Police forces and border services need eyes over a search area, a road accident or a crowd within minutes, without calling a helicopter. They want a battery quadcopter that carries a stabilised day and thermal camera and a long zoom camera. Two people bring it in an estate car, set it up beside the road and change batteries by hand between flights. It works by day and night, in light rain, and lands on grass or tarmac. Batteries must suit the forces' 52.8 V chargers.

Purchase is by open tender. Bids are compared on price and on the figures below, and each figure is checked at acceptance. Damaged sections must be replaceable by the force's own technician.

The maker is a small airframe workshop. It has no carbon lay-up, and the budget covers one moulding tool at most.

| Need | Target or limit |
|---|---|
| Yearly volume | 100 |
| Build cost, without ground station | €15,000 |
| Rated payload, cameras included | 2.7 kg |
| Mass ready to fly, with batteries and payload | 8.6 kg |
| Hover with its cameras fitted | 0.35 h, at 1.4 kW |
| Peak thrust of each rotor | 55 N |
| Ground area, rotors turning | 1.3 × 1.3 m |
| Stowed, after removing parts with one hand tool | 900 × 500 × 700 mm high |
| Clearance under the body and payload | 70 mm |
| Stabilised camera | pans ±150°, tilts from level to straight down, holds the horizon in 25° banks |
| Landing with rated payload | 1.5 m/s, no lasting damage |
| Weather | light rain |

# The design

**1. What the aircraft must bear**

I check lift with the full 2.7 kg hung under the belly in addition to the fitted cameras. The estimated mass is 9.8 kg, so this case is 12.5 kg, or 123 N. For landing I take 1.5 m/s stopped evenly over 12 mm: v²/2s is 94 m/s²; with gravity that makes 104 m/s², or 324 N a foot when level.

**2. Four rotors inside 1.3 m**

Six 15-inch rotors would fit and have about the same disc area, but they need two more motors, controllers and arms. The cost aim and the mass limit rule them out. With four, the aircraft can't be expected to survive losing a rotor. Over a crowd that could kill, so before release it still needs a parachute that fires by itself and stops the other rotors, with its mass counted into lift, hover and landing. Tests must find its lowest useful height, and below that the aircraft may not fly over people. Flight over a crowd is therefore missed so far. The parachute's mass, a place clear of mast and rotors, and the way its pull reaches the frame have to be worked out; the model doesn't have it yet.

The propellers are 18 × 8 inch. The motors stand 716 mm apart in front and 616 mm behind, and 606 mm from front to rear along each side. The smallest gap between discs is therefore about 147 mm in plan. The rear pair sits 55 mm higher.

**3. Rotor drive**

A propeller takes about 0.027 N·m per newton of thrust.

| Case | Thrust a rotor | Torque needed | Motor gives |
|---|---|---|---|
| Hover, 9.8 kg | 24 N | 0.65 N·m | 0.98 rated |
| Hover, 12.5 kg | 31 N | 0.83 N·m | 0.98 rated |
| Peak | 55 N | 1.49 N·m | 1.5 peak |

- At 6,300 rpm the peak is 980 W at the shaft; the motor kit is rated 1,200 W. Direct drive needs no reducer.
- The shaft runs in two 688 bearings, 40.5 mm apart between centres. Thrust passes from the bell to the shaft's head, and from an E-clip to the lower bearing.
- At 80% efficiency and the packs' mean 46.2 V, the peak draws 27 A an arm. The arm contacts carry 30 A and the controllers 40 A.

**4. Arms that unplug**

The rotors span 1,175 mm, so the arms must come off. Folding arms would set up faster, but each hinge needs a latch without play and a way for the wires to bend. I use telescoping carbon tubes: a 20 mm outer spar slides into a 22 mm inner one, 59 mm deep in front and 52 mm behind. A cross pin in a slit sets angle and depth, a clamp removes the play, and a connector mates as the pin goes home. Clamp and collar screws, five an arm, all take a 2 mm hex key; set-up within minutes is still to be timed. Pins in the box ends stop an arm from going on the wrong root.

At 55 N the front inner spar sees 55 × 315 = 17.3 N·m at its root fitting. Its section modulus is 331 mm³, so the stress is 52 MPa, before the rise at the pin holes.

**5. A closed aluminium box instead of a carbon shell**

Moulded carbon would be lighter, but the shop lays none, and tools for shells and arms would break the budget at 100 a year. Two 1.2 mm 6061 plates stand 30 mm apart, joined by 1 mm bent 5052 webs, and this box takes the arms' twist. Milled root fittings join arms, plates and legs. Printed PA12 shells cover it and carry aerials and lamps. This choice costs mass.

**6. Legs, and room for the long camera**

Two square carbon tubes, 16 × 1.5 mm, cross under the frame. At 324 N a foot and a 155 mm lever, the moment is 50.2 N·m. With its rounded corners the tube has 362 mm³, which gives about 139 MPa. The rear feet stand 55 mm behind their tube and add 17.8 N·m of twist. The tubes are drilled only on their neutral axis. Printed struts plug into sockets and keep the long camera's pod 81 mm off the ground, and rubber caps meet the ground.

**7. Two cameras, aimed differently**

One gimbal for everything would have to swing a zoom camera about 180 mm long. I keep that camera fixed in a belly pod and aim it by turning the aircraft. The small day and thermal head hangs under the nose on three driven axes; two axes would let the horizon tilt in a bank. The roll axis lies 51 mm under the sensor block. When the head looks straight down in a 25° bank, its upper corner, 51.5 mm out and 32 mm up, rises 51.5 × sin 25° + 32 × cos 25° = 50.8 mm, less 2.3 mm for its rounding: 48.5 mm. With only 41 mm of room it would strike the block at about 12°.

- Even if the whole 0.44 kg gimbal were 1 mm out of balance, it would ask only 0.0043 N·m. The motors give 0.15, 0.08 and 0.03 N·m in yaw, roll and pitch. Cable drag is still to be measured.
- Sensor block and gimbal, about 0.6 kg, hang on four 2.5 N/mm bellows. They bounce at √(10,000/0.6)/2π = 20 Hz and pass about a tenth of the rotors' 70 Hz. Wire ropes catch gimbal and pod if the bellows tear.

**8. Energy that slides out by hand**

Two bought packs hold 548 Wh. Their 12 cells reach 52.8 V when full, which suits the forces' chargers; the plug must still be matched. The target hover, 1.4 kW for 0.35 h, uses 490 Wh, or 89%; the estimated 1.46 kW would use 93%. Two packs also let the aircraft land on one. They sit aft of centre, against the nose cameras' weight. The user presses a sprung catch, turns one lock through 90° and draws both packs 215 mm aft.

**9. Wires, heat and rain**

Power and signal leads run inside the spars. The power board feeds four controllers, two separate 12 V rails and one 5 V rail, so a gimbal short leaves the main rail alive. Gimbal leads pass through hollow motor shafts. A fan blows air through the image computer's fins and out at the louvres. Baffles turn incoming rain down to drains, and the power and gimbal boards are varnished.

**Making 100 a year**

- **Shells, arm boxes, bays, struts:** printed PA12, mostly with 1.2 to 1.4 mm walls; no tools. Hatch, arm and bay joints get brass inserts; the shells take thread-forming screws.
- **Plates:** laser-cut 6061, with windows and clinch nuts.
- **Webs and gimbal brackets:** bent 5052, which takes tighter bends than 6061-T6.
- **Motor parts, lens rings:** turned, with milled windows and flats where needed.
- **Root fittings, hangers, clamps:** milled 6061.
- **Skid caps:** EPDM, 400 a year, from the only mould.
- **Bought:** carbon tubes cut and drilled, propellers, motor kits, bearings, packs, cameras and electronics.

**Assembly and service**

1. Fix webs and arm roots to the lower plate; add lower shells, bays and leg bridges.
2. Hang the finished gimbal; close the box with the upper plate.
3. Put the power board in through the plate's window, plug it in, and cover it with the avionics tray.
4. Fit upper shells, nose and hatch, then struts and skids.
5. Plug in the finished arms; hang the long pod; slide in the packs.
6. Check motor directions, then fit the propellers.

To reach the power board, hatch, nose, upper shells, air duct and tray come off in turn; the arms stay on. The radio comes down with its door.

**Check against the brief**

| Target | Verdict |
|---|---|
| 100 a year | Met in method: one mould, no shell tooling |
| €15,000 | Not costed, and the parachute adds to it; served by four rotors, printed shells, sheet frame and bought tubes; parts and hours must be priced before the bid |
| 2.7 kg payload | To be checked once the parachute is weighed; without it, and with the full 2.7 kg added to the cameras, hover takes 0.83 of 0.98 N·m on average, and about 0.9 at the rear rotors, since the added load hangs 111 mm aft of the middle |
| 8.6 kg | Missed: about 9.8 kg estimated with its own cameras, and more with added payload and the parachute; the price of aluminium and nylon. I see no cheap way to save 1.2 kg, so the buyer must be asked before the bid: is a heavier aircraft admissible? |
| 0.35 h at 1.4 kW | Time to be tested; power missed by estimate: at 4,160 rpm and 80% efficiency the rotors draw 1.42 kW, and electronics over 40 W. About 7% of the energy is left, before the parachute's mass; less weight or a more efficient drive is needed |
| 55 N a rotor | To be tested; torque margin is only 1%, and low packs are the worst case: 6,300 rpm takes 39.4 V plus winding loss, and below 41 V the draw passes the contacts' 30 A. The lowest usable voltage must be worked out |
| 1.3 × 1.3 m | Met: 1,175 × 1,063 mm |
| Stowed size, one tool | Met for the body: about 803 × 415 × 596 mm, 2 mm key; the four outer arms are packed beside it |
| 70 mm clearance | Met: 81 mm at the pod's bands, about 76 mm with full load |
| Pan and tilt | Travel met: ±170° and ±125°; the bays and the long pod's mounts block the level view aft; what is left at ±150° must be worked out |
| Horizon in 25° banks | Met by estimate: the head keeps 2.5 mm from the sensor block when it looks straight down, and more when it looks level |
| 1.5 m/s landing | To be tested; landing on one skid loads the bridge hangers hardest; they and the rear struts must first be calculated at 648 N a foot |
| Light rain | To be tested; the air is unfiltered, so I claim no IP rating |
| Repair by the force | Met: arms, legs, shells and pod unscrew; an arm root needs the upper plate and its lower shell off, with all that hangs below that shell |
| Night, grass, tarmac | Thermal camera and landing lights are fitted; landings on both grounds are to be tested |

design.py (build123d, millimetres) builds the pieces and their assembly, and ends with product, the parts list, where each made piece names the folder of its shop programs. Its other words: bodies: what moves as one, the first standing still; joins: how the copies of a body hold; joints: a tree, each at 0 in the pose drawn; stops: copies that meet at the end of a range; springs: their two ends; cables: drawn only; order: each copy with the way it comes from, and how far; show: about six seconds of the product at work; yearly: how many are made in a year; spec: the ratings, loads, sizes and flows of such a product; drives: what moves each axis; tools: tool points with their payload; balances: it walks, flies, swims or balances. Part 1 of 5:

FILE: design.py
"""Observation quadcopter with a three-axis gimbal camera and a long zoom pod. The nose points to -y; +x is the left side."""

import math
from collections import namedtuple
from functools import cache

from build123d import *


X, Y, Z = Vector(1, 0, 0), Vector(0, 1, 0), Vector(0, 0, 1)
HOME, SIDES = Location(), (1, -1)
WALL, THIN, GAP, BOND = 1.4, 1.2, 0.3, 0.1  # printed walls; play and glue line in printed pieces, and glue line in metal, on a diameter
SHEET = 2
CLEAR = {2: 2.4, 2.2: 2.6, 2.5: 2.9, 2.9: 3.4, 3: 3.4, 4: 4.5}  # clearance holes
PILOT = {2.2: 1.7, 2.9: 2.3}  # for thread-forming screws
TAP_DRILL = {2: 1.6, 2.5: 2.05, 3: 2.5, 4: 3.3}
PITCH = {2: 0.4, 2.5: 0.45, 3: 0.5, 4: 0.7}
CLINCH_HOLE = 4.2  # M3
INSERT_LONG = {3: 6, 4: 8}
PIN_D, PIN_HOLE = 3, 3.1  # bonded dowels that clock and stop the bonded joints

# Arms. x, y, top: the middle of the drum's top; heading: outward, on the left side; slope: the spar's rise toward the body;
# collar, root, fitting: distances from the motor.
Arm = namedtuple("Arm", "x y top heading slope collar root fitting")
FRONT = Arm(358, -302, 376, -22, 7, 182, 262, 335)
REAR = Arm(308, 302, 431, 30.5, -3, 189, 262, 296)
ARMS = [(FRONT, 1), (FRONT, -1), (REAR, 1), (REAR, -1)]
BLADE_ANGLES, HANDS = (40, -10, -35, 45), ("CW", "CCW", "CCW", "CW")
OUTER_SPAR, INNER_SPAR, SPAR_Z, SPAR_STOP, SPAR_PLUG = 20, 22, -61, 20, 60  # carbon tubes with 1 mm walls
SEAT_PIN_AT, SEAT_PIN_L, ROOT_PIN_L, LAMP_WAY = 29, 26, 24, (8, -10)
SEAT_PIN_TOP = SEAT_PIN_L / 2 - 0.5
# The plug is keyed in a notch of the outer spar and the socket pinned in the inner one; they mate as the spar's key reaches the end of the inner spar's slit
COUPLER_FLANGE, COUPLER_NOSE, COUPLER_FLAT, COUPLER_L, COUPLER_KEY, SOCKET_L = 2, (13, 8), 5, 14, 3, 16
SPAR_KEY_AT, SPAR_KEY_L, SPAR_KEY_END = 18, 22, 12.1  # from the collar's middle
BOX_PIN_D, BOX_PIN_L, OUTER_PIN_AT, INNER_PIN_AT = 2, 24, -13, 255  # they fix each box on its spar while its glue sets; the inner one holds the socket too
# A clamp on the inner spar's slit mouth grips the outer spar; its screw is reached through the collar from below, and takes 0.6 N m
CLAMP_D, CLAMP_L, CLAMP_AT, CLAMP_SLIT, CLAMP_LUG, CLAMP_SCREW, CLAMP_WAY = 25, 10, 6.5, 4, (18, 7), 14.5, 6.4
KEY_D, KEY_L, KEY_DEEP, KEY_MOUTH, KEY_Y, KEY_Z = 2, 10, 7.5, (3.2, 3), 4.5, {FRONT: 17, REAR: 22.5}  # pins in the boxes' end faces: each arm goes home on its own root only
BOX_TIP, BOX_MID, BOX_ROOT, BOX_LIFT, BOX_R = (32, 36), (39.6, 47.6), (47, 48), 3, 4
COLLAR_W, COLLAR_H, COLLAR_L, COLLAR_T, COLLAR_R, COLLAR_SCREW, COLLAR_SLOT = 43, 51, 32, 1.5, 5, 8, 4.4
LATCH_T, ARM_LAMP_AT, ARM_LAMP, ARM_POST_AT = 2.5, 92, (26, 8, 5), 248
FITTING_L, FITTING_W, FITTING_EAR, FITTING_BOLTS, FITTING_STOP, FITTING_WAY = 40, 25, 4, (16, 14.5), 17, 19
TENON_L, TENON_W, TENON_H, FITTING_THREAD = 24, 10, 1.1, 8
FIN_T, FIN_BLEND, LAP, LAP_SCREW = 2, 4.5, (5, 8), (6, 8)  # each root fitting has a fin that runs to the leg's hanger one way, and laps on the side web the other

# Motor pod; heights from the drum's top.
POD_D, DRUM_H, DRUM_BORE, DRUM_MOUTH, DRUM_LIP = 76, 44, 74, 69, 2
SEAT_BOTTOM, SEAT_SEAMS, SEAT_RIM, SEAT_DECK, SEAT_ROOF, SEAT_BORE, SEAT_DISH = -78, (-50, -56), -40, -43.5, -45.7, 73.6, 71.4
SEAT_LUG_X, SEAT_LUG_W, SEAT_LUG_SHORT, SEAT_LUG_RELIEF, SEAT_CORNER, SEAT_WAY = -17.5, 24, {FRONT: 7, REAR: 3}, 73, 6.5, 16
SEAT_VENT_D, SEAT_VENT_R, SEAT_VENTS = 14, 27.7, (0, 55, 110, -55, -110)
LAMP_D, LAMP_Z, LAMP_ANGLES, RED_LAMP_Z = 6, -66, (0, 65, -65), -90
CAP_D, CAP_BOTTOM, CAP_SCREW_Z, CAP_SCREW_ANGLES, ESC_D, ESC_H, ESC_SCREW = 48, -102, -74, (0, 120, -120), 42, 13, 13
ESC_PAD, ESC_THREAD, CAP_DRAINS = 1.5, 6.2, (0, 50, 130, 180, -130, -50)  # the speed controller stands clear of a drained floor
BASE_D, BASE_H, BASE_PCD, BASE_PILOT, BASE_TOWER, BASE_WAY, BASE_EAR = 40, 6, 32, 20, 23, 14, (7.5, 4.5)  # the flange is milled to four ears
SHAFT_D, BEARING_D, BEARING_W, SHIM_D, SHIM_T, CLIP_D, CLIP_T = 8, 16, 5, 10, 1, 6, 0.7  # 688 bearings, DIN 6799 clip
BASE_BOTTOM, BASE_TOP, SHAFT_END, SHAFT_HEAD_D, SHAFT_HEAD_H = -45.5, 0, -49.5, 10, 2.5
STATOR_D, STATOR_Z, STATOR_H, SLOTS, MAGNETS, RING_BORE, RING_TOP, RING_H = 60, -22, 14, 24, 28, 64.6, -2, 21
BELL_D, BELL_UNDER, BELL_TOP, BELL_SKIRT, BELL_BORE = 67, 1, 7, -6, 61.6
BELL_WINDOWS, BELL_WINDOW_D, BELL_WINDOW_R, BELL_NOTCH, BELL_NOTCH_DEEP = 8, 14, 23.5, 5, 3.5
HUB_D, HUB_WAIST, HUB_PCD, HUB_CAP_TOP, HUB_KNOB, HUB_HEAD_Z = 32, 29, 23, 37, (16, 5), 31.5
ROOT_W, ROOT_T, PROPELLER_BORE, BLADE_Z = 16, 4.5, 10, 20
HUB_POCKET_D, HUB_POCKET_PCD = 7, 19.5
# Blade of an 18 x 8 inch propeller: radius, leading edge, trailing edge, thickness, edge land, pitch angle.
BLADE = [(17, 8, -8, 4.5, 4.5, 0), (28, 9, -10, 4.4, 2.6, 11), (44, 17, -21, 4.3, 1.2, 26), (64, 22, -31, 4.1, 1, 27), (95, 21, -30, 3.6, 1, 19),
         (135, 18, -26, 3, 1, 13.5), (175, 14, -22, 2.4, 1, 10.5), (210, 10, -18, 1.9, 1, 9), (229, 6, -16, 1.6, 1, 8)]
BLADE_STATIONS, AEROFOIL = 27, ((0.25, 0.48), (0.5, 0.87), (0.7, 1), (0.87, 0.76))

PLATE_T, PLATE_Z, FRAME_GAP = 1.2, 340, 30
PLATE_TOP = PLATE_Z + PLATE_T
UPPER_Z = PLATE_TOP + FRAME_GAP
UPPER_TOP = UPPER_Z + PLATE_T
LOWER_PLAN = [(32, -311, 2), (32, -325, 5), (44, -325, 5), (44, -150, 6), (52, -142, 6), (52, 116, 6), (44, 124, 6), (44, 205, 6)]
UPPER_PLAN = [(26, -292, 6), (26, -264, 6), (44, -253, 6), (44, -134, 6), (52, -124, 6), (52, 98, 6), (44, 108, 6), (44, 205, 6)]
# Plates and webs close a box that takes the arms' twist. Windows are y, width, length; the large ones keep a cross of braces
LOWER_WINDOWS, LOWER_BRACED = [(-280, 30, 48), (-231, 30, 26), (-174, 24, 40), (-4, 44, 16), (152, 36, 30), (186, 44, 20)], [(-120, 68, 44), (-72, 68, 40), (-31, 50, 26), (38, 52, 56), (102, 68, 42)]
UPPER_WINDOWS, UPPER_BRACED, BRACE_W = [(-226, 42, 30), (118, 52, 14), (150, 36, 34), (186, 44, 20)], [(-119, 68, 34)], 4.5
# The avionics stand on a tray that closes a window over the power board: board and plugs are reached with the arms' bolts left alone
SERVICE_WINDOW, TRAY_T, TRAY_HALF, TRAY_Y, TRAY_EAR = (-8, 76, 176), 1, 41, (-105, 83), 9
TRAY_WINDOWS, TRAY_BRACED, TRAY_SCREWS = [(-14.5, 56, 15)], [(-63, 62, 66), (35, 62, 54)], [(s * 45, y) for y in (-96, -43, 16, 76) for s in SIDES]
TRAY_TOP = UPPER_TOP + TRAY_T
# What is fixed in the upper shells plugs into the upper plate, under the hatch: RTK, mast and post aerials; beacon and flank lamps
AERIAL_COUPLERS, AERIAL_COUPLER_D, LAMP_SOCKETS, LAMP_SOCKET_D, PANEL_PLUG = [(x, 101) for x in (28, 0, -28, -14)], 4.2, [(-22, -141.5), (14, 101)], 7, (8, 4)
WEB_T, WEB_BEND, WEB_FLANGE, WEB_SCREW, LUG_L, WEB_HOLE = 1, 1, 13, 8, 14, 16
WEB_RELIEF = WEB_BEND + 1.5 * WEB_T
# x: a web's inner face; ends, feet, lugs, holes: along y. The feet lie on the lower plate, the lugs under the upper one
Web = namedtuple("Web", "x ends feet lugs holes")
SIDE_WEB = Web(39, (-141, 115), (-134, -92, -52, 26, 66, 108), (-116, -72, -13, 46, 90), [-13 + 30 * k for k in range(-3, 4)])
NOSE_WEB = Web(21, (-311, -194), (-304, -262, -201), (-285, -256), (-292, -268, -244, -220))
POWER_AT, POWER_SIZE, POWER_HOLES, STANDOFF_H, BOARD_T = 15, (74, 126), (32, 58), 6, 1.6
PACK_PADS, WIRE_HOLE = {"plus": (4.5, -19), "minus": (14, -19)}, 3.75  # on the power board, for the left pack
POWER_PORTS = {"gimbal": (0, -57), "landing lights": (-13, -47.5), "beacon": (16, -47), "flight controller": (-13, -31), "radio": (12, -31), "computer": (-11, 43), "flank lamps": (10, 43), "pod": (0, 57),
               **{f"{end} {side} rotor{lead}": (s * x, e * y) for end, e in (("front", -1), ("rear", 1)) for side, s in (("left", 1), ("right", -1)) for lead, x, y in (("", 17, 54), (" signal", 31, 45))}}
CONTROLLER_AT, CONTROLLER, PAD_T = -64, (46, 80, 17), 2
COMPUTER_AT, COMPUTER, COMPUTER_HOLES = 35, (60, 80, 9), (25, 35)
SINK_BASE, SINK_FIN, SINK_FIN_H, SINK_SLOT, SINK_FINS = 2, 1.3, 10, 5.1, 9
FAN, FAN_HOLE, DUCT_T, DUCT_HALF, DUCT_REACH = (40, 10), 16, 1, 28, 74.5
RECEIVER_AT, RECEIVER, RECEIVER_HOLE, PATCH_AT = -182, (34, 46, 10), 18, -270

# Hull. Each row: y, then x, z of the deck's edge, the knuckle, the crease and the chine, and the floor's half width.
FLOOR, DECK, SPLIT, NOSE_SEAM, MID_SEAM, TAIL = 334, 412, 349, -322, -26, 215
FORE = [(-364, (44, 405), (53, 394), (65, 379), (65, 354), 48), (NOSE_SEAM, (47, 408), (55, 396), (67, 381), (67, 344), 54),
        (-238, (52, 410), (57, 394), (67, 381), (67, 344), 57), (-160, (56, DECK), (60, 397), (67, 383), (67, 344), 58),
        (-70, (56, DECK), (61, 402), (64, 392), (64, 344), 56), (MID_SEAM, (56, DECK), (61, 403), (64, 392), (64, 344), 56)]
AFT = [(MID_SEAM, (56, DECK), (71, 404), (78, 393), (78, 344), 68), (130, (56, DECK), (71, 404), (78, 393), (78, 344), 68),
       (172, (46, 407), (63, 400), (72, 390), (72, 344), 62), (TAIL, (30, 400), (44, 395), (52, 387), (52, 344), 44)]
NOSE_TOP, NOSE_RAKE = (-360, 405), 19
EYE_X, EYE_Z, EYE_FLOOR, EYE_D, EYE_SPIGOT, EYE_GLASS = 43, 367, -331, 30, 22, 20
EYE_POCKET = [(21, 397, 3), (44, 397, 6), (62, 376, 8), (62, 357, 8), (50, 346, 8), (21, 346, 9)]
BEZEL_SCREWS, BAR_SCREW, BAR_SIZE, EYE_SCREW = ((27, 390), (26, 352)), 12, (112, 16, 2), 9.5
SHELL_SCREWS, SHELL_SCREW_Z = ((67, -280), (64, -36), (78, -8), (78, 108)), 355
HATCH_X, HATCH_Y, HATCH_T, WING_SCREW_Y = 52, (-157, 125), 2.2, -64
HATCH_LEDGE, HATCH_RIB, HATCH_STOP, GASKET_T, GASKET_GAP, GASKET_W = 11, 8, 6.4, 2, 1.3, 5  # the stops leave the foam squeezed by 35%
HATCH_SCREWS = [(s * (HATCH_X - HATCH_LEDGE / 2), HATCH_Y[0] + 6 + 90 * k) for k in range(4) for s in SIDES]
HATCH_SEAT = DECK - HATCH_T - GASKET_GAP
LOUVRE_AT, LOUVRE_SIZE, LOUVRE_SLOTS = (38, 375), (108, 25), 8
BAFFLE_X, BAFFLE_LOW, BILGE_DRAINS, AIR_WAY, DAM_H = 62, 350, (-18, 38, 92), (70, 136, 8, 0, 52), 3  # rain that comes in with the air falls outside the frame and drains
CHEEK_KNOBS, FLANK_LAMP_AT, BEACON_Y = (((65, -306, 397), 13), ((63, -292, 394), 8)), (78, 116, 378), -311
SHOULDER_RIBS, DECK_DIMPLES = ((68.5, -224), (75, -218)), ((42, -274), (76, -168))
MAST_AT, POSTS = (0, 195, 428), ((-62, 92, 412), (-44, 168, 410))
JACK_BOSS, JACK_HEX, JACK_THREAD, JACK_TAIL = 12, (8, 2), (6.35, 6), (4, 7)  # SMA bulkhead jack, 1/4-36
RADOME_X, RADOME_Y, RADOME_Z = (12, 42), (132, 212), (414, 431)

# Belly.
BAY_X, BAY_Y, BAY_FLOOR, BAY_SCREWS = 67.5, (-72, 153), 236, [(s * 47, y) for y in (-52, 26, 108) for s in SIDES]
BAY_FRAME_T, BAY_FRAME_WINDOW, BAY_FRAME_CHORD = 1.6, (7, 39), 4  # a frame across the bay at each pair of screws carries both walls and the keel
PACK, PACK_X, PACK_Z, PACK_TRAVEL, LOCK_Z = (60, 210, 58), 35.5, 239, 215, 268
LOCKER_X, LOCKER_Y, LOCKER_STEP, LOCKER_FLOOR = 58, -209, (-158, 278), 240
LOCKER_SCREWS = [(s * (web.x + WEB_SCREW), y) for web, y in ((SIDE_WEB, SIDE_WEB.feet[1]), (NOSE_WEB, NOSE_WEB.feet[2])) for s in SIDES]
DOOR, DOOR_SCREWS = (104, 77, 5, 0, -114.5), [(s * 47, y) for y in (-147, -82) for s in SIDES]  # the floor comes down with radio, lidar and landing lights
RADIO_AT, RADIO, LIDAR_AT, LIDAR, LIGHT_AT = (0, -102.5), (70, 50, 16), (0, -140.5), (40, 24, 16), (32, -141)  # lidar and lights look down, ahead of the long pod
STEP_BOSS_AT, STUB_AT = (42, 256), (58, 110)
SIDE_SENSOR_AT = (63, -123, 286)  # below the rotors, between the legs

# Landing gear.
SKID_X, SKID_Z, SKID_TUBE, FOOT_Z, FOOT_Y, BRIDGE_Y = 193, 14, 12, 34, (-232, 238), (-232, 183)
BRIDGE, BRIDGE_T, BRIDGE_R, BRIDGE_Z, BRIDGE_HALF, LEG_BOLTS, SOCKET_DEEP = 16, 1.5, 2, 309, 138, (100, 128), 22  # a square carbon tube, drilled only on its neutral axis
POST_X, POST_PITCH, POST_D, POST_THREAD = SIDE_WEB.x - FIN_T / 2, 32, 8, 10  # the tapped posts in a root fitting's fin
HANGER_T, HANGER_RING, HANGER_STEM, HANGER_BAR = 8, (24, 11), 16, 7  # each bridge is bonded and pinned in two hangers
STRUT = [(44, 192, 13, 15, 0), (78, 190, 14, 15.5, 4), (114, 185, 16, 16.5, 9), (150, 178.5, 18, 17.5, 13), (186, 170, 21, 19, 17), (222, 158, 25, 20, 21)]  # z, x, width, depth, lean
PLUG, SLEEVE, LEG_COLLAR, LEG_BOLT_AT = (19, 14, 36), (26, 21, 33), (31, 26, 30), 16
FORK_W, FORK_SLOT, FORK_L, FORK_TOP = 20, 10, 14, 27
BEAM, BEAM_Z, SKID_PLATE, SKID_SCREW, SKID_SCREW_Z = (22, 346, 28), 5, (114, 18, 1), 26, 22
SHOE, SHOE_GRIP = (24, 90, 24), 24
SKID_MID, SKID_BORE = sum(FOOT_Y) / 2, SKID_TUBE + BOND
SKID_SLEEVE_L = (FOOT_Y[1] - FOOT_Y[0] - FORK_L - BEAM[1]) / 2 - GAP

# Sensor block and gimbal.
BLOCK_PROFILE = [(-48, 324, 4), (52, 324, 4), (52, 276, 4), (-26, 276, 6), (-36, 286, 6), (-48, 286, 4)]
BLOCK_Y, BLOCK_TOP, BLOCK_EYE, BLOCK_SENSOR = (-328, -250), 324, (-11, 298), (35, 302)
BLOCK_SCREWS = [(x, y) for x in (-41, 45) for y in (-300, -257)]
DAMPERS, DAMPER_D = [(s * 38, y) for y in (-319, -281) for s in SIDES], 12  # round the centre of what hangs on them
GIMBAL_TETHERS = [(s * 28, y) for s in SIDES for y in (-291, -277)]  # wire ropes that catch the gimbal if its dampers tear
YAW_Y, YAW_FACE, HEAD_Y, HEAD_Z, ROLL_FACE = -302, 264.5, -356, 225, -307  # so low that the head, looking straight down, clears the sensor block in a 25 degree bank
Motor = namedtuple("Motor", "d h stator_pcd rotor_pcd bore")  # the large bores pass a lead with its plug
YAW_SIZE, ROLL_SIZE, PITCH_SIZE, MOTOR_THREAD = Motor(46, 24, 34, 22, 12), Motor(40, 20, 29, 22, 12), Motor(28, 15, 16, 16, 6), 4.6
YAW_HALF, YAW_BACK, YAW_LOW, YAW_TOP, YAW_TAB, YAW_WAY_Z, YAW_SCREW, BEND_R = 34, -192, 210, 259.5, 18, 249, (28, 248), 2
TRIM_AT, TRIM = (-201, 236), (14, 50)  # the weight in the yaw cover's tail balances the head about the yaw axis
DRIVER_AT, DRIVER_SIZE, DRIVER_HOLES = (-243, 216), (60, 62), (26, 27)
GIMBAL_PORTS = {"trunk": (2.7, -14), "head": (1, -23), "yaw": (-15, -13), "pitch": (-14, -22), "roll": (15, -22)}
YOKE_HALF, YOKE_H, YOKE_HUB, YOKE_BOSS, IDLER = 49, 12, 32, 28, (4, 9, 4)  # 684 bearing
YOKE_HUB_X = 4.5  # the roll axis lies this far from the yoke's middle, which balances the pitch motor
IDLER_FLANGE, IDLER_FLATS, IDLER_FLOAT, IDLER_THREAD = (8, 1.5), 7, 0.2, (5.2, 8)  # the idler pin is a slip fit in its bearing, and a screw draws it to the yoke
HEAD_X, HEAD_R, HEAD_BACK, HEAD_SEAM, HEAD_FRONT = (-47, 32), 20, 32, -9, -17
ZOOM_X, THERMAL_X, DIMPLE_X = 11, -30, -13
THERMAL_SUNK, ZOOM_BACK, ZOOM_SIZE = 5, 4, (27, 29)  # they balance the head about the pitch axis
# The zoom camera's heat goes through a gap pad and a block into the head's aluminium cover; the thermal camera's into its lens barrel
COVER_T, COVER_X, COVER_LEDGE, GAP_PAD = 1, (HEAD_X[0] + 8, HEAD_X[1]), 3, (25, 0.8)
SIDE_SCREWS, FACE_SCREWS = ((8, 15), (8, -15), (27.5, 0)), ((-13, -15.5), (-13, 15.5))

# Long pod.
TUBE_D, TUBE_T, TUBE_Y, TUBE_Z, TAIL_L, TUBE_SPIGOT = 76, 0.9, (-68, 322), 134, 84, 10
BEZEL_L, BEZEL_FLOOR, BEZEL_WEB, APERTURE, WINDOW, RING_D, RING_PCD = 38, 27, 1.5, 37, (42, 3), 53, 47.5
BAND_Y, BAND_W, BAND_T, BAND_PAD, BAND_SCREW, BAND_SLIT, BAND_PINCH, BAND_LUG = (72, 150), 12, 2, 47, 8, 8, -47, 10  # the slit passes the heads of the sled screws, and clears them when pinched
PYLON_Y, PYLON_H, ISOLATORS, ISOLATOR = (-62, 165), 11, [(s * 17, y) for y in (-48, 112) for s in SIDES], (18, 20)
SLED_Y, SLED_TOP, SLED_SCREWS, TAIL_SCREW_Y, TAIL_SCREW_ANGLES = (-55, 306), -24, (-12, BAND_Y[1]), 316, (30, 150)
LONG_ZOOM_SCREWS, ENCODER_SCREWS = [(s * 12, y) for y in (-40, 70) for s in SIDES], [(0, 238), (0, 298)]  # the encoder's socket lies at the tube's rear mouth
PORT_Y, POD_PLUG_Y, POD_VENTS, POD_VENT_D, BEZEL_SLOTS, BEZEL_SLOT = 288, 200, ((188, 35), (286, 16)), 3, (58, (12, 16, 20)), (9, 1.5, 0.6)
PYLON_Z = TUBE_Z + BAND_PAD
# On their bellows the pod and the gimbal bounce at 20 Hz, and pass on a tenth of the rotors' 70 Hz
TETHER_X, TETHER_Z = -5, (PYLON_Z + 7.5, 230)  # wire ropes that catch the pod if its isolators tear


# ---------------------------------------------------------------- shapes that many pieces use

def rod(at, along, d, length):
    return Solid.make_cylinder(d / 2, length, Plane(origin=at, z_dir=along))


def bar(x0, x1, y0, y1, z0, z1, r=0, axis=None):
    """A block between limits; r rounds its edges along an axis, or all of them."""
    box = Solid.make_box(abs(x1 - x0), abs(y1 - y0), abs(z1 - z0), Plane((min(x0, x1), min(y0, y1), min(z0, z1))))
    return box.fillet(r, box.edges().filter_by(axis) if axis else box.edges()) if r else box


def outline(points, radii, setback=False):
    """A closed wire through corners, each rounded by an arc of its radius, or blended over that length."""
    corners, edges = [], []
    for k, (point, r) in enumerate(zip(points, radii)):
        a, b = (points[k - 1] - point).normalized(), (points[(k + 1) % len(points)] - point).normalized()
        half = math.radians(a.get_angle(b)) / 2
        reach = r if setback else r / math.tan(half)
        corners.append((point + a * reach, point + (a + b).normalized() * (r / math.sin(half) - r), point + b * reach))
    for (start, middle, end), following, point, r in zip(corners, corners[1:] + corners[:1], points, radii):
        if r:
            edges.append(Edge.make_bezier(start, point, end) if setback else Edge.make_three_point_arc(start, middle, end))
        if (end - following[0]).length > 1e-6:
            edges.append(Edge.make_line(end, following[0]))
    return Wire(edges)


def flat(points):
    """A face in XY from corners (u, v) or (u, v, radius)."""
    area = sum(a[0] * b[1] - b[0] * a[1] for a, b in zip(points, points[1:] + points[:1]))
    points = points if area > 0 else points[::-1]
    return Face(outline([Vector(*p[:2]) for p in points], [p[2] if len(p) > 2 else 0 for p in points]))


def prism(points, axis, start, end):
    """A profile drawn out along "x" (corners y, z), "y" (corners x, z) or "z" (corners x, y)."""
    plane, way = {"x": (Plane.YZ.offset(start), X), "y": (Plane.XZ.offset(-start), Y), "z": (Plane.XY.offset(start), Z)}[axis]
    return Solid.extrude(plane.location * flat(points), way * (end - start))


def inset(points, by):
    """The corners of a profile that lies so far inside."""
    hand = math.copysign(1, sum(a[0] * b[1] - b[0] * a[1] for a, b in zip(points, points[1:] + points[:1])))
    moved = []
    for k, point in enumerate(points):
        before, here, after = (Vector(*points[(k + i) % len(points)][:2]) for i in (-1, 0, 1))
        a, b = (Z.cross(v.normalized()) * hand for v in (here - before, after - here))
        shifted = here + (a + b) * (by / (1 + a.dot(b)))
        r = point[2] if len(point) > 2 else 0
        moved.append((shifted.X, shifted.Y, max(r - by * math.copysign(1, a.cross(b).Z * hand), 0.5) if r else 0))
    return moved


def oblong(w, h, r, u=0, v=0):
    return [(u + a * w / 2, v + b * h / 2, r) for a, b in ((1, -1), (1, 1), (-1, 1), (-1, -1))]


def mirrored(half):
    return [*half, *((-p[0], *p[1:]) for p in half[::-1])]


def section_at(place, w, h, r):
    return place * flat(oblong(w, h, r)).outer_wire()


def turned(profile):
    """A profile of (radius, z) corners, turned about Z."""
    return Solid.revolve(Plane.XZ.location * flat(profile), 360, Axis.Z)


def eased(rows, count):
    """Rows at even steps of their first size, on curves that pass through the given ones without overshoot."""
    rates = [[(v - u) / (b[0] - a[0]) for u, v in zip(a, b)] for a, b in zip(rows, rows[1:])]
    slopes = [[1] + [0] * (len(rows[0]) - 1), *([2 * p * q / (p + q) if p * q > 0 else 0 for p, q in zip(a, b)] for a, b in zip(rates, rates[1:])), rates[-1]]
    out = []
    for i in range(count):
        s = rows[0][0] + (rows[-1][0] - rows[0][0]) * i / (count - 1)
        k = max(k for k in range(len(rows) - 1) if rows[k][0] <= s + 1e-9)
        h = rows[k + 1][0] - rows[k][0]
        t = (s - rows[k][0]) / h
        out.append([(1 + 2 * t) * (1 - t) ** 2 * a + t * (1 - t) ** 2 * h * p + t * t * (3 - 2 * t) * b + t * t * (t - 1) * h * q
                    for a, b, p, q in zip(rows[k], rows[k + 1], slopes[k], slopes[k + 1])])
    return out


def polar(r, angle, z=0):
    return Vector(r * math.cos(math.radians(angle)), r * math.sin(math.radians(angle)), z)


def circle_of(pcd, z=0, count=4, start=45):
    return [polar(pcd / 2, start + 360 * k / count, z) for k in range(count)]


def corners_of(half_x, half_y, y=0):
    return [(a * half_x, y + b * half_y) for b in SIDES for a in SIDES]


def facing(at, way):
    """The place of a piece that stands at a point with its Z along a way; its X lies level."""
    way = Vector(way)
    return Plane(origin=at, z_dir=way, x_dir=X if abs(way.Z) > 0.999 else Z.cross(way)).location


def spot(place, x=0, y=0, z=0):
    return (place * Pos(x, y, z)).position


def pair(*solids):
    """Features of the left side, and their mirror images."""
    return [s for solid in solids for s in (solid, solid.mirror(Plane.YZ))]


def grow(*solids):
    add(list(solids))


def cut(*solids):
    add(list(solids), mode=Mode.SUBTRACT)


def keep(solid):
    add(solid, mode=Mode.INTERSECT)


def insert_hole(at, into, d):
    return rod(at, into, d + 1, INSERT_LONG[d] + 1.5)


def hexagon(across, z0, z1):
    return prism([tuple(polar(across / math.sqrt(3), 60 * k))[:2] for k in range(6)], "z", z0, z1)


def jack_hole(place, deep):
    """A hexagon that keeps an aerial's jack from turning, and the way for its lead."""
    return [place * hexagon(JACK_HEX[0] + GAP, -JACK_HEX[1], 0), place * rod((0, 0, 0), -Z, JACK_TAIL[0] + GAP, deep)]


def tapped(at, into, d, deep, drilled):
    """A thread at its major diameter, and the tap drill's hole below it."""
    return [rod(at, into, d, deep), rod(at, into, TAP_DRILL[d], drilled)]


# ---------------------------------------------------------------- frames of reference

def pod_at(arm, side=1):
    """On the drum's top, X outward."""
    return Pos(side * arm.x, arm.y, arm.top) * Rot(0, 0, arm.heading if side > 0 else 180 - arm.heading)


def spar_in_pod(arm):
    """On the spar under the motor, X along it toward the body."""
    return Pos(0, 0, SPAR_Z) * Rot(0, 0, 180) * Rot(0, -arm.slope, 0)


def spar_at(arm, side=1):
    return pod_at(arm, side) * spar_in_pod(arm)


def plan_at(arm, side=1):
    """On the ground under the motor, X level toward the body."""
    return pod_at(arm, side) * Pos(0, 0, -arm.top) * Rot(0, 0, 180)


def spar_height(arm, distance):
    return arm.top + SPAR_Z + distance * math.tan(math.radians(arm.slope))


def along_spar(arm, distance):
    return distance / math.cos(math.radians(arm.slope))


def fitting_at(arm, side=1):
    return plan_at(arm, side) * Pos(arm.fitting, 0, PLATE_TOP)


def fitting_centre(arm, side=1):
    """Under the middle of a root fitting, with the aircraft's axes."""
    return Pos(fitting_at(arm, side).position)


def posts(end, side=1):
    """The near and the far post of a root fitting."""
    return [(side * POST_X, BRIDGE_Y[end] + s * (1 - 2 * end) * POST_PITCH / 2) for s in SIDES]


def lap_screws(end, side=1):
    """On a side web's inner face."""
    y = SIDE_WEB.ends[end] + (1 - 2 * end) * LAP_SCREW[0]
    return [Vector(side * SIDE_WEB.x, y, PLATE_TOP + FRAME_GAP / 2 + s * LAP_SCREW[1]) for s in SIDES]


def bore_in_fitting(arm):
    return Pos(0, 0, spar_height(arm, arm.fitting) - PLATE_TOP) * Rot(0, -arm.slope, 0)


def leg_lean(end):
    return math.degrees(math.atan2(FOOT_Y[end] - BRIDGE_Y[end], BRIDGE_Z - FOOT_Z))


def leg_at(end, side=1):
    """On a strut's foot bolt, X outward."""
    return Pos(side * SKID_X, FOOT_Y[end], FOOT_Z) * Rot(leg_lean(end), 0, 0) * Rot(0, 0, 0 if side > 0 else 180)


def strut_station(row):
    return Pos(row[1] - SKID_X, 0, row[0] - FOOT_Z) * Rot(0, -row[4], 0)


KNEE = strut_station(STRUT[-1])
LEGS = [(end, side) for end in (0, 1) for side in SIDES]
NOSE_FACE = Pos(0, *NOSE_TOP) * Rot(90 + NOSE_RAKE, 0, 0)  # Z out of the nose's face, Y up along it
HEAD_AT = Pos(-YOKE_HUB_X, HEAD_Y, HEAD_Z)
TUBE_AT = Pos(0, TUBE_Y[0], TUBE_Z) * Rot(90, 0, 0)  # Z forward, Y up
ROOT_BOLTS = [spot(fitting_at(*a), x, y) for a in ARMS for x, y in corners_of(*FITTING_BOLTS)]
WEB_LUGS = [(s * (web.x + WEB_SCREW), y) for web in (SIDE_WEB, NOSE_WEB) for s in SIDES for y in web.lugs]
NOSE_FEET = [(s * (NOSE_WEB.x + WEB_SCREW), y) for s in SIDES for y in NOSE_WEB.feet[:2]]
POSTS_BELOW, POSTS_ABOVE = [post for leg in LEGS for post in posts(*leg)], [posts(*leg)[1] for leg in LEGS]


# ---------------------------------------------------------------- hull

def hull(rows, wall):
    """The faceted body through its rows, or the room that lies a wall inside it."""
    wires = []
    for y, *upper, floor in rows:
        corners = inset(mirrored([*upper, (floor, FLOOR)]), wall)
        wires.append(outline([Vector(x, y, z) for x, z, _ in corners], [2.2] * len(corners), setback=True))
    return Solid.make_loft(wires, ruled=True)


def shoulder(wall):
    """The fairing from which the front left arm grows."""
    plan, half = plan_at(FRONT), BOX_ROOT[0] / 2 + 0.5
    lead, blend, trail = (tuple(spot(plan, s, y))[:2] for s, y in ((FRONT.root, half), (FRONT.root + 39, half), (FRONT.root, -half)))
    ground = [(48, -252), (64, -252), (*blend, 14), lead, trail, (100, -152, 70), (76, -100, 140), (60, -42), (48, -42)]
    middle, deep = spar_height(FRONT, FRONT.root) + BOX_LIFT, BOX_ROOT[1] / 2 + 0.5
    side = [(FRONT.root - 8, middle - deep - 1.5), (302, FLOOR + 1), (420, FLOOR + 1), (420, 385), (318, 385), (FRONT.root - 8, middle + deep - 1.5)]
    low = plan * prism(inset(side, wall), "y", -200, 200)
    high = prism(inset([(40, 360), (122, 360), (122, 369), (55, 409), (40, 409)], wall), "y", -220, 0)
    high &= prism(inset([(30, -166), (60, -166, 20), (130, -204), (130, -20), (30, -20)], wall), "z", 300, 420)
    return prism(inset(ground, wall), "z", 300, 420) & (low + high)


def stub(wall):
    """The short sleeve from which the rear left arm grows."""
    middle = spar_height(REAR, REAR.root) + BOX_LIFT
    return plan_at(REAR) * prism(inset(oblong(BOX_ROOT[0] + 1, BOX_ROOT[1] + 1, BOX_R + 0.5, 0, middle), wall), "x", REAR.root + wall, REAR.root + 62 - wall)


@cache
def fore_body(wall):
    return hull(FORE, wall).fuse(*pair(shoulder(wall)))


@cache
def aft_body(wall):
    rows = [(MID_SEAM + wall, *AFT[0][1:]), *AFT[1:-1], (TAIL - wall, *AFT[-1][1:])]
    return hull(rows, wall).fuse(*pair(stub(wall)))


def spar_ways(arm):
    """Slots for the spar and an aerial's lead in the ends of both shoulders, open toward the shells' seam."""
    z = spar_height(arm, arm.root)
    slot = oblong(INNER_SPAR + 1.6, INNER_SPAR + 2 + abs(z - SPLIT), INNER_SPAR / 2 + 0.8, 0, (z + SPLIT) / 2)
    lead = [plan_at(arm, -1) * rod((arm.root - 2, 16, SPLIT), X, 5, 8)] if arm is FRONT else []
    return pair(plan_at(arm) * prism(slot, "x", arm.root - 2, arm.root + 6)) + lead


@cache
def fore_skin():
    return fore_body(0).cut(fore_body(THIN), *spar_ways(FRONT))


@cache
def aft_skin():
    waist = hull([(MID_SEAM - 1, *FORE[-1][1:]), (MID_SEAM + 4, *FORE[-1][1:])], THIN + 0.4)
    return aft_body(0).cut(aft_body(THIN), waist, *spar_ways(REAR))


def lip(body, arm, y0, y1):
    """The tongue on a lower shell's rim, which stands inside the upper shell."""
    inner = body(THIN + 1.6)
    root = (body(THIN - 0.7) & bar(-200, 200, y0, y1, SPLIT - 2, SPLIT)) - inner
    tongue = (body(THIN + GAP) & bar(-200, 200, y0, y1, SPLIT - 1, SPLIT + 2.5)) - inner
    return (root + tongue).cut(*pair(plan_at(arm) * bar(arm.root - 2, arm.root + 7, -19.5, 19.5, 330, 360))).solids()


def shell_lugs(screws):
    return pair(*(prism([(x - THIN - 7, 359.5), (x - THIN - GAP, 359.5), (x - THIN - GAP, SPLIT), (x - 1, SPLIT), (x - 1, 345), (x - THIN - 7, 339.5)], "y", y - 5, y + 5) for x, y in screws))


def shell_holes(screws, d, deep):
    return pair(*(rod((x + 1, y, SHELL_SCREW_Z), -X, d, deep) for x, y in screws))


def floor_pads(points):
    return [rod((x, y, FLOOR + 1), Z, 9, PLATE_Z - FLOOR - 1) for x, y in points]


def floor_holes(points, d):
    return [rod((p[0], p[1], FLOOR - 3), Z, d, 10) for p in points]


def gear_ways(end):
    """Openings for a leg bridge's hangers; they drain the hull too."""
    return pair(prism(oblong(HANGER_T + 2, POST_PITCH + POST_D + 2, 1, POST_X, BRIDGE_Y[end]), "z", FLOOR - 1, FLOOR + 3))


def make_front_lower_shell():
    screws = LOCKER_SCREWS + BAY_SCREWS[:2]
    x, z = BEZEL_SCREWS[1]
    with BuildPart() as shell:
        add(fore_skin())
        keep(bar(-200, 200, NOSE_SEAM, 0, 300, SPLIT))
        grow(*lip(fore_body, FRONT, NOSE_SEAM + 1, MID_SEAM - 1))
        grow(*shell_lugs(SHELL_SCREWS[:2]), *floor_pads(screws), *pair(bar(x - 4, x + 4, NOSE_SEAM, NOSE_SEAM + 9, FLOOR + 1, z + 4)))
        cut(*shell_holes(SHELL_SCREWS[:2], PILOT[2.9], 12), *pair(rod((x, NOSE_SEAM, z), Y, PILOT[2.9], 9)))
        cut(*floor_holes(screws, CLEAR[3]), *gear_ways(0), *floor_holes(DAMPERS, DAMPER_D + 4), *floor_holes(GIMBAL_TETHERS, 5))
        cut(*(prism(oblong(w, l, 5, 0, y), "z", FLOOR - 1, PLATE_Z) for y, w, l in ((-285, 26, 42), (-120, 62, 40), (-68, 62, 44))))  # cable ways
    return shell.part


def make_rear_lower_shell():
    with BuildPart() as shell:
        add(aft_skin())
        keep(bar(-200, 200, -100, 300, 300, SPLIT))
        grow(*lip(aft_body, REAR, MID_SEAM + 6, 300))
        grow(*shell_lugs(SHELL_SCREWS[2:]), *floor_pads(BAY_SCREWS[2:]))
        cut(*shell_holes(SHELL_SCREWS[2:], PILOT[2.9], 12))
        cut(*floor_holes(BAY_SCREWS[2:], CLEAR[3]), *gear_ways(1))
        grow(prism(inset(oblong(*AIR_WAY), -THIN), "z", FLOOR + 1, FLOOR + THIN + DAM_H))
        cut(prism(oblong(*AIR_WAY), "z", FLOOR - 1, PLATE_Z))  # cable and air way into the battery bay, with a dam round it
        cut(*pair(*(bar(BAY_X - 2, BAY_X + 6, y - 4, y + 4, FLOOR + THIN, FLOOR + THIN + 2) for y in BILGE_DRAINS)))
    return shell.part


def hatch_plan(by=0):
    return inset(oblong(2 * HATCH_X, HATCH_Y[1] - HATCH_Y[0], 8, 0, sum(HATCH_Y) / 2), by)


def hatch_seat(y0, y1, screws):
    """Sinks the ledge for the hatch into a length of the deck."""
    seat, length = HATCH_SEAT, bar(-200, 200, y0, y1, 300, 500)
    grow(prism(hatch_plan(-2.2), "z", seat - THIN, DECK - 1) & length)
    cut(prism(hatch_plan(-0.5), "z", seat, DECK + 1), prism(hatch_plan(HATCH_LEDGE), "z", seat - 3, DECK))
    grow(*(rod((x, y, seat), -Z, 8, 9) for x, y in screws))
    cut(*(insert_hole((x, y, seat), -Z, 3) for x, y in screws))


def shoulder_seams():
    """Panel lines along the top of the left shoulder, and across its end."""
    crust, plan = (shoulder(-1) - shoulder(0.4)) & bar(66, 200, -300, 0, SPLIT + 4, 420), plan_at(FRONT)
    lines = [bar(FRONT.root + 9, 340, -10.4, -9.6, 360, 420), bar(FRONT.root + 9, 340, 9.6, 10.4, 360, 420), bar(FRONT.root + 8.2, FRONT.root + 9, -40, 40, SPLIT, 420)]
    return [solid for line in lines for solid in (crust & (plan * line)).solids()]


def make_front_upper_shell():
    seat, (x, z) = HATCH_SEAT, BEZEL_SCREWS[0]
    with BuildPart() as shell:
        add(fore_skin())
        keep(bar(-200, 200, NOSE_SEAM, 0, SPLIT, 500))
        hatch_seat(-200, MID_SEAM, HATCH_SCREWS[:4])
        grow(bar(-HATCH_X + 9, HATCH_X - 9, WING_SCREW_Y - 6, WING_SCREW_Y + 6, seat - 4, seat), rod((0, WING_SCREW_Y, seat), -Z, 10, 11))
        grow(*pair(bar(x - 4, x + 4, NOSE_SEAM, NOSE_SEAM + 9, z - 4, 407)))
        grow(*pair(*(facing(at, X) * turned([(0, -0.8), (d / 2 - 1.5, -0.8), (d / 2 - 1.5, 0), (d / 2, 0), (d / 2, -12), (0, -12)]) - fore_body(THIN / 2) for at, d in CHEEK_KNOBS)))
        grow(bar(-11, 11, BEACON_Y - 8, BEACON_Y + 8, 407, 409.5, 3, Axis.Z))
        cheek = Pos(54.5, -284, 396.5) * Rot(0, 0, -2.1)
        sill = fore_body(THIN / 2) & (cheek * bar(-5, 4, -2, 112, -4, 0))  # carries the gutter's floor out to the wall
        grow(*pair(cheek * bar(-5, -0.4, -2, 112, -4, 4), sill))
        cut(*pair(cheek * bar(-3, 8, 0, 110, -1.8, 2.2, 1.5, Axis.X)))  # the long gutter under the deck's edge
        cut(*pair(bar(60, 70, -243, -235, 366, 378, 2, Axis.X), bar(66.6, 70, -248.4, -247.6, SPLIT, 380)))  # port and panel line
        cut(insert_hole((0, WING_SCREW_Y, seat), -Z, 4), rod((0, BEACON_Y, 410), -Z, 8 + GAP, 6))
        cut(*pair(*shoulder_seams()))
        grow(*pair(*(rod((x, y, SPLIT + 3), Z, 4, 26) - fore_body(THIN / 2) for x, y in SHOULDER_RIBS)))
        cut(*((fore_body(-1) - fore_body(0.4)) & rod((s * x, y, 380), Z, 4, 40) for x, y in DECK_DIMPLES for s in SIDES))
        cut(*shell_holes(SHELL_SCREWS[:2], CLEAR[2.9], 4), *pair(rod((x, NOSE_SEAM, z), Y, PILOT[2.9], 9)))
    return shell.part


def make_rear_upper_shell():
    flank, (y, z), (length, high) = AFT[0][3][0], LOUVRE_AT, LOUVRE_SIZE
    mast, radome_x = Vector(MAST_AT), sum(RADOME_X) / 2
    with BuildPart() as shell:
        add(aft_skin())
        keep(bar(-200, 200, -100, 300, SPLIT, 500))
        hatch_seat(MID_SEAM, 200, HATCH_SCREWS[4:])
        grow(rod(mast, -Z, 20, 38), *(rod(p, -Z, JACK_BOSS, 12) for p in POSTS))
        grow(*(aft_body(THIN / 2) & rib for rib in (bar(-80, 80, mast.Y - 0.8, mast.Y + 0.8, 390, 420), bar(-0.8, 0.8, 140, TAIL, 392, 420))))  # ribs under the mast
        grow(bar(radome_x - 10, radome_x + 10, 142, 182, 404, RADOME_Z[0] - 1, 4, Axis.Z), bar(*RADOME_X, *RADOME_Y, RADOME_Z[0] - 2, RADOME_Z[0], 4, Axis.Z))
        grow(prism(inset(oblong(RADOME_X[1] - RADOME_X[0], RADOME_Y[1] - RADOME_Y[0], 4, radome_x, sum(RADOME_Y) / 2), THIN + 0.2), "z", RADOME_Z[0], RADOME_Z[0] + 1.5))
        bevel = Pos(64, 0, 407.5) * Rot(0, 28, 0)
        grow(*pair(bevel * bar(-4, 4, 4, 44, -1, 3.5, 1.5), bevel * bar(-4, 4, 62, 118, -1, 3, 1.5)))  # grip ridges
        cut(*pair(*(bevel * bar(-5, 5, g, g + 3, 1.5, 4) for g in (74, 86, 98))))
        cut(rod(mast - Z * 2, -Z, 16.4, 40), rod(mast, -Z, 6.5, 3), *(hole for p in POSTS for hole in jack_hole(Pos(p), 14)))
        cut(bar(radome_x - 8, radome_x + 8, 144, 180, 398, RADOME_Z[0] - 1.5, 2.5, Axis.Z), rod((radome_x, 150, 400), Z, 6, 20))
        cut(*pair(bar(flank - 4, flank + 1, y - length / 2, y + length / 2, z - high / 2, z + high / 2, 2, Axis.X)))
        grow(*pair(aft_body(THIN / 2) & bar(BAFFLE_X, BAFFLE_X + THIN, MID_SEAM, COMPUTER_AT - DUCT_HALF - DUCT_T - 0.5, BAFFLE_LOW, DECK)))  # turns the scoops' air down
        cut(*pair(prism([(66, 362, 2), (75.5, 362, 2), (75.5, 391, 2), (66, 399, 2)], "y", MID_SEAM - 1, MID_SEAM + 3)))  # air scoops
        cut(*pair(rod(FLANK_LAMP_AT, -X, LAMP_D + GAP, 4), bar(flank - 0.4, flank + 1, 98, 98.8, SPLIT, 391), bar(flank - 0.4, flank + 1, 106, 124, 365, 366.5)))
        cut(*shell_holes(SHELL_SCREWS[2:], CLEAR[2.9], 4))
    return shell.part


def make_nose_bezel():
    behind = lambda depth: NOSE_FACE * bar(-100, 100, -120, 40, -100, -depth)
    with BuildPart() as bezel:
        add(hull(FORE[:2], 0))
        keep(behind(0))
        room = hull(FORE[:3], THIN) & behind(THIN)
        cut(room.cut(*pair(prism(inset(EYE_POCKET, -1.5), "y", -370, EYE_FLOOR + 2)), NOSE_FACE * bar(-23, 23, -23, -7, -8, 0)))
        cut(*pair(prism(EYE_POCKET, "y", -370, EYE_FLOOR)))
        grow(*pair(*(rod((x, EYE_FLOOR + 1, z), Y, 8, NOSE_SEAM - EYE_FLOOR - 1) for x, z in BEZEL_SCREWS)))
        grow(*pair(rod((BAR_SCREW, NOSE_SEAM - BAR_SIZE[2], EYE_Z), -Y, 7, 21.5)))
        grow(prism(oblong(28, 30, 11, 0, -340), "z", 404.8, 409.5) - prism(oblong(23, 25, 8.5, 0, -340), "z", 404, 410))  # raised guard and pad on the nose
        grow(prism(oblong(11, 13, 5, 0, -340), "z", 405.5, 408))
        cut(*pair(*(rod((x, EYE_FLOOR, z), Y, CLEAR[2.9], 12) for x, z in BEZEL_SCREWS)))
        cut(*pair(rod((EYE_X, EYE_FLOOR, EYE_Z), Y, EYE_SPIGOT + GAP, 3), rod((BAR_SCREW, NOSE_SEAM, EYE_Z), -Y, PILOT[2.9], 12)))
        cut(NOSE_FACE * bar(-17.15, 17.15, -20.15, -9.85, -6.5, 1), NOSE_FACE * bar(-5, 5, -18, -12, -9, 0))
        cut(NOSE_FACE * prism([(-15, -76), (15, -76), (12, -58, 2), (-12, -58, 2)], "z", -0.45, 1))  # chin panel
        cut(*floor_holes(DAMPERS[:2], DAMPER_D + 4))
    return bezel.part


def make_top_hatch():
    with BuildPart() as hatch:
        add(prism(hatch_plan(), "z", 0, HATCH_T))
        cut(*(bar(-30, 30, a, b, 0, HATCH_T - THIN, 4, Axis.Z) for a, b in ((HATCH_Y[0] + 12, WING_SCREW_Y - 8), (WING_SCREW_Y + 8, HATCH_Y[1] - 12))))
        cut(*pair(bar(32, 41, -42, 70, HATCH_T - 0.7, 5, 3, Axis.Z)), bar(22, 44, HATCH_Y[0] - 1, HATCH_Y[0] + 4, HATCH_T - 1, 5, 1.5, Axis.Z))
        rib = HATCH_X - HATCH_LEDGE - 0.6
        grow(*pair(*(bar(rib - THIN, rib, a, b, -HATCH_RIB, 0) for a, b in ((HATCH_Y[0] + 12, WING_SCREW_Y - 7), (WING_SCREW_Y + 7, HATCH_Y[1] - 12)))))
        grow(*(rod((x, y, 0), -Z, HATCH_STOP, GASKET_GAP) for x, y in HATCH_SCREWS), rod((0, WING_SCREW_Y, 0), -Z, HATCH_STOP + 1, GASKET_GAP))
        cut(rod((0, WING_SCREW_Y, -2), Z, CLEAR[4], 7))
        cut(*(Pos(x, y, HATCH_T) * turned([(0, 0), (3.36, 0), (1.7, -1.66), (1.7, -4), (0, -4)]) for x, y in HATCH_SCREWS))
    return hatch.part


def make_hatch_gasket():
    with BuildPart() as gasket:
        with BuildSketch():
            add(flat(hatch_plan((HATCH_LEDGE - GASKET_W) / 2)))
            add(flat(hatch_plan((HATCH_LEDGE + GASKET_W) / 2)), mode=Mode.SUBTRACT)
            with Locations((0, WING_SCREW_Y)):
                Rectangle(2 * (HATCH_X - HATCH_LEDGE / 2), GASKET_W)
            for points, stop in ((HATCH_SCREWS, HATCH_STOP), ([(0, WING_SCREW_Y)], HATCH_STOP + 1)):
                with Locations(*points):
                    Circle(stop / 2 + 2)
                    Circle(stop / 2 + 0.1, mode=Mode.SUBTRACT)
        extrude(amount=GASKET_T)
    return gasket.part

def make_louvre():
    """The four middle slots let out the air duct's air; the others are blind"""
    length, high = LOUVRE_SIZE
    pitch = (length - 4) / LOUVRE_SLOTS
    with BuildPart() as louvre:
        add(prism(oblong(length - GAP, high - GAP, 2), "z", -THIN, -0.4))
        grow(prism(oblong(length + 8, high + 5, 3), "z", -THIN - 1.4, -THIN))
        grow(*pair(prism(oblong(2 * pitch - 2, high - 2, 1, 3 * pitch), "z", -THIN - 1.7, -THIN)))
        for slots, deep in ((LOUVRE_SLOTS, THIN + 0.7), (LOUVRE_SLOTS // 2, 5)):
            with BuildSketch():
                with GridLocations(pitch, 0, slots, 1):
                    RectangleRounded(pitch - 4, high - 4, 1)
            extrude(amount=-deep, mode=Mode.SUBTRACT)
    return louvre.part


def make_radome():
    wide, long, high = (b - a for a, b in (RADOME_X, RADOME_Y, RADOME_Z))
    with BuildPart() as radome:
        add(prism(oblong(wide, long, 4), "z", 0, high))
        chamfer(radome.edges().group_by(Axis.Z)[-1], 2)
        cut(prism(inset(oblong(wide, long, 4), THIN), "z", 0, high - 2.4))
        cut(bar(-10, 10, -long / 2, -long / 2 + 0.4, 3, high - 4), *pair(bar(7, 8.5, -32, 32, high - 0.7, high), bar(wide / 2 - 0.4, wide, -34, 34, 5, 6.5)))
    return radome.part


# ---------------------------------------------------------------- inner frame

def braced_window(y, wide, long):
    """The four triangles that a cross of braces leaves open."""
    corners = [(u, v) for u, v, _ in oblong(wide + BRACE_W, long + BRACE_W, 0, 0, y)]
    return [flat([(u, v, 2) for u, v, _ in inset([a, b, (0, y)], BRACE_W / 2)]) for a, b in zip(corners, corners[1:] + corners[:1])]


def openings(windows, braced):
    return [flat(oblong(wide, long, 6, 0, y)) for y, wide, long in windows] + [face for window in braced for face in braced_window(*window)]


def frame_plate(plan, windows, braced, ears=()):
    """What both plates share: a spine with ears for the arms, and windows."""
    with BuildSketch() as plate:
        add(flat(mirrored(plan)))
        for arm in ARMS:
            add(Pos(0, 0, -PLATE_TOP) * fitting_at(*arm) * flat(oblong(FITTING_L + 4, 2 * FITTING_BOLTS[1] + 12, 6)))
        for ear in ears:
            with Locations(ear):
                RectangleRounded(LUG_L, LUG_L, 5)
        add(openings(windows, braced), mode=Mode.SUBTRACT)
        with Locations(*((p.X, p.Y) for p in ROOT_BOLTS)):
            Circle(CLEAR[4] / 2, mode=Mode.SUBTRACT)
    return plate.sketch


def make_lower_plate():
    spine = frame_plate(LOWER_PLAN, LOWER_WINDOWS, LOWER_BRACED)
    with BuildPart() as plate:
        with BuildSketch():
            add(spine)
            for points, d in ((corners_of(*POWER_HOLES, POWER_AT) + NOSE_FEET, CLINCH_HOLE), (BAY_SCREWS + LOCKER_SCREWS + DAMPERS + GIMBAL_TETHERS, CLEAR[3]), (POSTS_BELOW, CLEAR[4])):
                with Locations(*points):
                    Circle(d / 2, mode=Mode.SUBTRACT)
            for arm in ARMS:
                with Locations(Pos(0, 0, -PLATE_TOP) * fitting_at(*arm)):
                    SlotOverall(TENON_L + GAP, TENON_W + GAP, mode=Mode.SUBTRACT)
        extrude(amount=PLATE_T)
    return plate.part


COMPUTER_NUTS, RECEIVER_NUTS = corners_of(*COMPUTER_HOLES, COMPUTER_AT), [(0, RECEIVER_AT + s * RECEIVER_HOLE) for s in SIDES]


def make_upper_plate():
    spine = frame_plate(UPPER_PLAN, [*UPPER_WINDOWS, SERVICE_WINDOW], UPPER_BRACED, [(x - math.copysign(2, x), y) for x, y in WEB_LUGS if abs(x) < SIDE_WEB.x])
    with BuildPart() as plate:
        with BuildSketch():
            add(spine)
            for points, d in ((WEB_LUGS, CLEAR[3]), (POSTS_ABOVE, CLEAR[4]), (RECEIVER_NUTS + TRAY_SCREWS, CLINCH_HOLE), (AERIAL_COUPLERS, AERIAL_COUPLER_D), (LAMP_SOCKETS, LAMP_SOCKET_D)):
                with Locations(*points):
                    Circle(d / 2, mode=Mode.SUBTRACT)
        extrude(amount=PLATE_T)
    return plate.part


def make_avionics_tray():
    with BuildPart() as tray:
        with BuildSketch():
            add(flat(mirrored([(TRAY_HALF, y, 3) for y in TRAY_Y])))
            for x, y in TRAY_SCREWS[::2]:
                with Locations((0, y)):
                    SlotOverall(2 * x + TRAY_EAR, TRAY_EAR)
            add(openings(TRAY_WINDOWS, TRAY_BRACED), mode=Mode.SUBTRACT)
            for points, d in ((TRAY_SCREWS, CLEAR[3]), (COMPUTER_NUTS, CLINCH_HOLE)):
                with Locations(*points):
                    Circle(d / 2, mode=Mode.SUBTRACT)
        extrude(amount=TRAY_T)
    return tray.part


def web_flanges(web):
    """Where a web's lower and upper flanges start and end."""
    lugs = lambda row: [(y - LUG_L / 2, y + LUG_L / 2) for y in row]
    return [web.ends] if web is SIDE_WEB else lugs(web.feet), lugs(web.lugs)


def web_holes(web):
    """The holes in a web's upright, as (y, height above its middle, diameter)."""
    laps = [(p.Y, p.Z - PLATE_TOP - FRAME_GAP / 2, CLEAR[3]) for end in (0, 1) for p in lap_screws(end)]
    return [(y, 0, WEB_HOLE) for y in web.holes] + (laps if web is SIDE_WEB else [])


def frame_web(web):
    t, r, w, h = WEB_T, WEB_BEND, WEB_FLANGE, FRAME_GAP
    flanges = [prism([(0, a), (w, a, 3), (w, b, 3), (0, b)], "z", z, z + h / 2) for z, row in zip((0, h / 2), web_flanges(web)) for a, b in row]
    with BuildPart() as channel:
        add(prism([(0, 0, r + t), (w, 0), (w, t), (t, t, r), (t, h - t, r), (w, h - t), (w, h), (0, h, r + t)], "y", *web.ends))
        keep(bar(0, t, *web.ends, WEB_RELIEF, h - WEB_RELIEF).fuse(*flanges))
        cut(*(rod((0, y, h / 2 + z), X, d, t) for y, z, d in web_holes(web)))
        cut(*(rod((WEB_SCREW, y, 0), Z, CLEAR[3], t) for y in web.feet), *(rod((WEB_SCREW, y, h), -Z, CLINCH_HOLE, t) for y in web.lugs))
    return channel.part


def make_side_web():
    return frame_web(SIDE_WEB)


def make_left_nose_web():
    return frame_web(NOSE_WEB)


def make_right_nose_web():
    return mirror(frame_web(NOSE_WEB), Plane.YZ)


def fitting_plan(arm):
    """The left fitting about its centre: a block with an ear round each bolt, on a fin in line with the side web."""
    end, home = int(arm is REAR), fitting_centre(arm).inverse()
    block, level = home * fitting_at(arm), lambda x, y: tuple(spot(home, x, y))[:2]
    ears = [tuple(spot(block, x, y))[:2] for x, y in corners_of(*FITTING_BOLTS)]
    near, far = (level(*post) for post in posts(end))
    lap, knee = level(SIDE_WEB.x - LAP[0] / 2, lap_screws(end)[0].Y), level(POST_X, SIDE_WEB.ends[end] - (1 - 2 * end) * LAP[1])
    ear = min(ears, key=lambda p: math.dist(p, lap))
    root = (knee[0], ear[1]) if arm is FRONT else ear
    with BuildSketch() as plan:
        with Locations(block):
            RectangleRounded(FITTING_L, FITTING_W, 1)
        with Locations(*ears, near, far):
            Circle(FITTING_EAR)
        for start, stop in (((far[0], 0), far), (root, knee), (knee, (knee[0], lap[1]))):
            SlotCenterPoint(((start[0] + stop[0]) / 2, (start[1] + stop[1]) / 2), stop, FIN_T)
        with Locations(lap):
            RectangleRounded(*LAP, 1)
        offset(amount=FIN_BLEND)
        offset(amount=-FIN_BLEND)
    return plan.sketch


def fitting_threads(arm):
    """The left fitting's tapped holes about its centre, as (mouth, way in, size, length of thread); the upright ones are drilled right through."""
    end, home = int(arm is REAR), fitting_centre(arm).inverse()
    ears, (near, far) = [spot(home * fitting_at(arm), x, y) for x, y in corners_of(*FITTING_BOLTS)], (spot(home, *post, PLATE_TOP) for post in posts(end))
    return [*((p, Z, 4, FITTING_THREAD) for p in ears), *((p, Z, 4, POST_THREAD) for p in (near, far)), *((p + Z * FRAME_GAP, -Z, 4, FITTING_THREAD) for p in (*ears, far)),
            *((spot(home, *p), -X, 3, LAP[0]) for p in lap_screws(end))]


def root_fitting(arm):
    plan, block = fitting_plan(arm), fitting_centre(arm).inverse() * fitting_at(arm)
    axis = block * bore_in_fitting(arm)
    with BuildPart() as fitting:
        extrude(plan, FRAME_GAP, dir=Z)
        grow(block * prism(oblong(TENON_L, TENON_W, TENON_W / 2), "z", -TENON_H, 0))
        cut(*(hole for at, way, d, deep in fitting_threads(arm) for hole in tapped(at, way, d, deep, FRAME_GAP if way.Z else deep)))
        cut(axis * rod((FITTING_STOP, 0, 0), -X, INNER_SPAR + BOND, 50), axis * rod((0, 0, 0), X, FITTING_WAY, FITTING_L / 2 + 3))
        cut(axis * rod((0, -FITTING_W / 2 - 2, 0), Y, PIN_HOLE, FITTING_W + 4))
    return fitting.part


def make_front_left_root_fitting():
    return root_fitting(FRONT)


def make_front_right_root_fitting():
    return mirror(root_fitting(FRONT), Plane.YZ)


def make_rear_left_root_fitting():
    return root_fitting(REAR)


def make_rear_right_root_fitting():
    return mirror(root_fitting(REAR), Plane.YZ)


def make_heat_sink():
    with BuildPart() as sink:
        with BuildSketch():
            Rectangle(*COMPUTER[:2])
            with Locations(*corners_of(*COMPUTER_HOLES)):
                Circle(CLEAR[3] / 2, mode=Mode.SUBTRACT)
        extrude(amount=SINK_BASE)
        with BuildSketch(Plane.XY.offset(SINK_BASE)):
            with GridLocations(0, SINK_FIN + SINK_SLOT, 1, SINK_FINS):
                Rectangle(COMPUTER[0], SINK_FIN)
        extrude(amount=SINK_FIN_H)
    return sink.part


FAN_SCREWS = [(s * FAN_HOLE, s * FAN_HOLE) for s in SIDES]
DUCT_TOP = SINK_BASE + SINK_FIN_H + 0.2 + DUCT_T
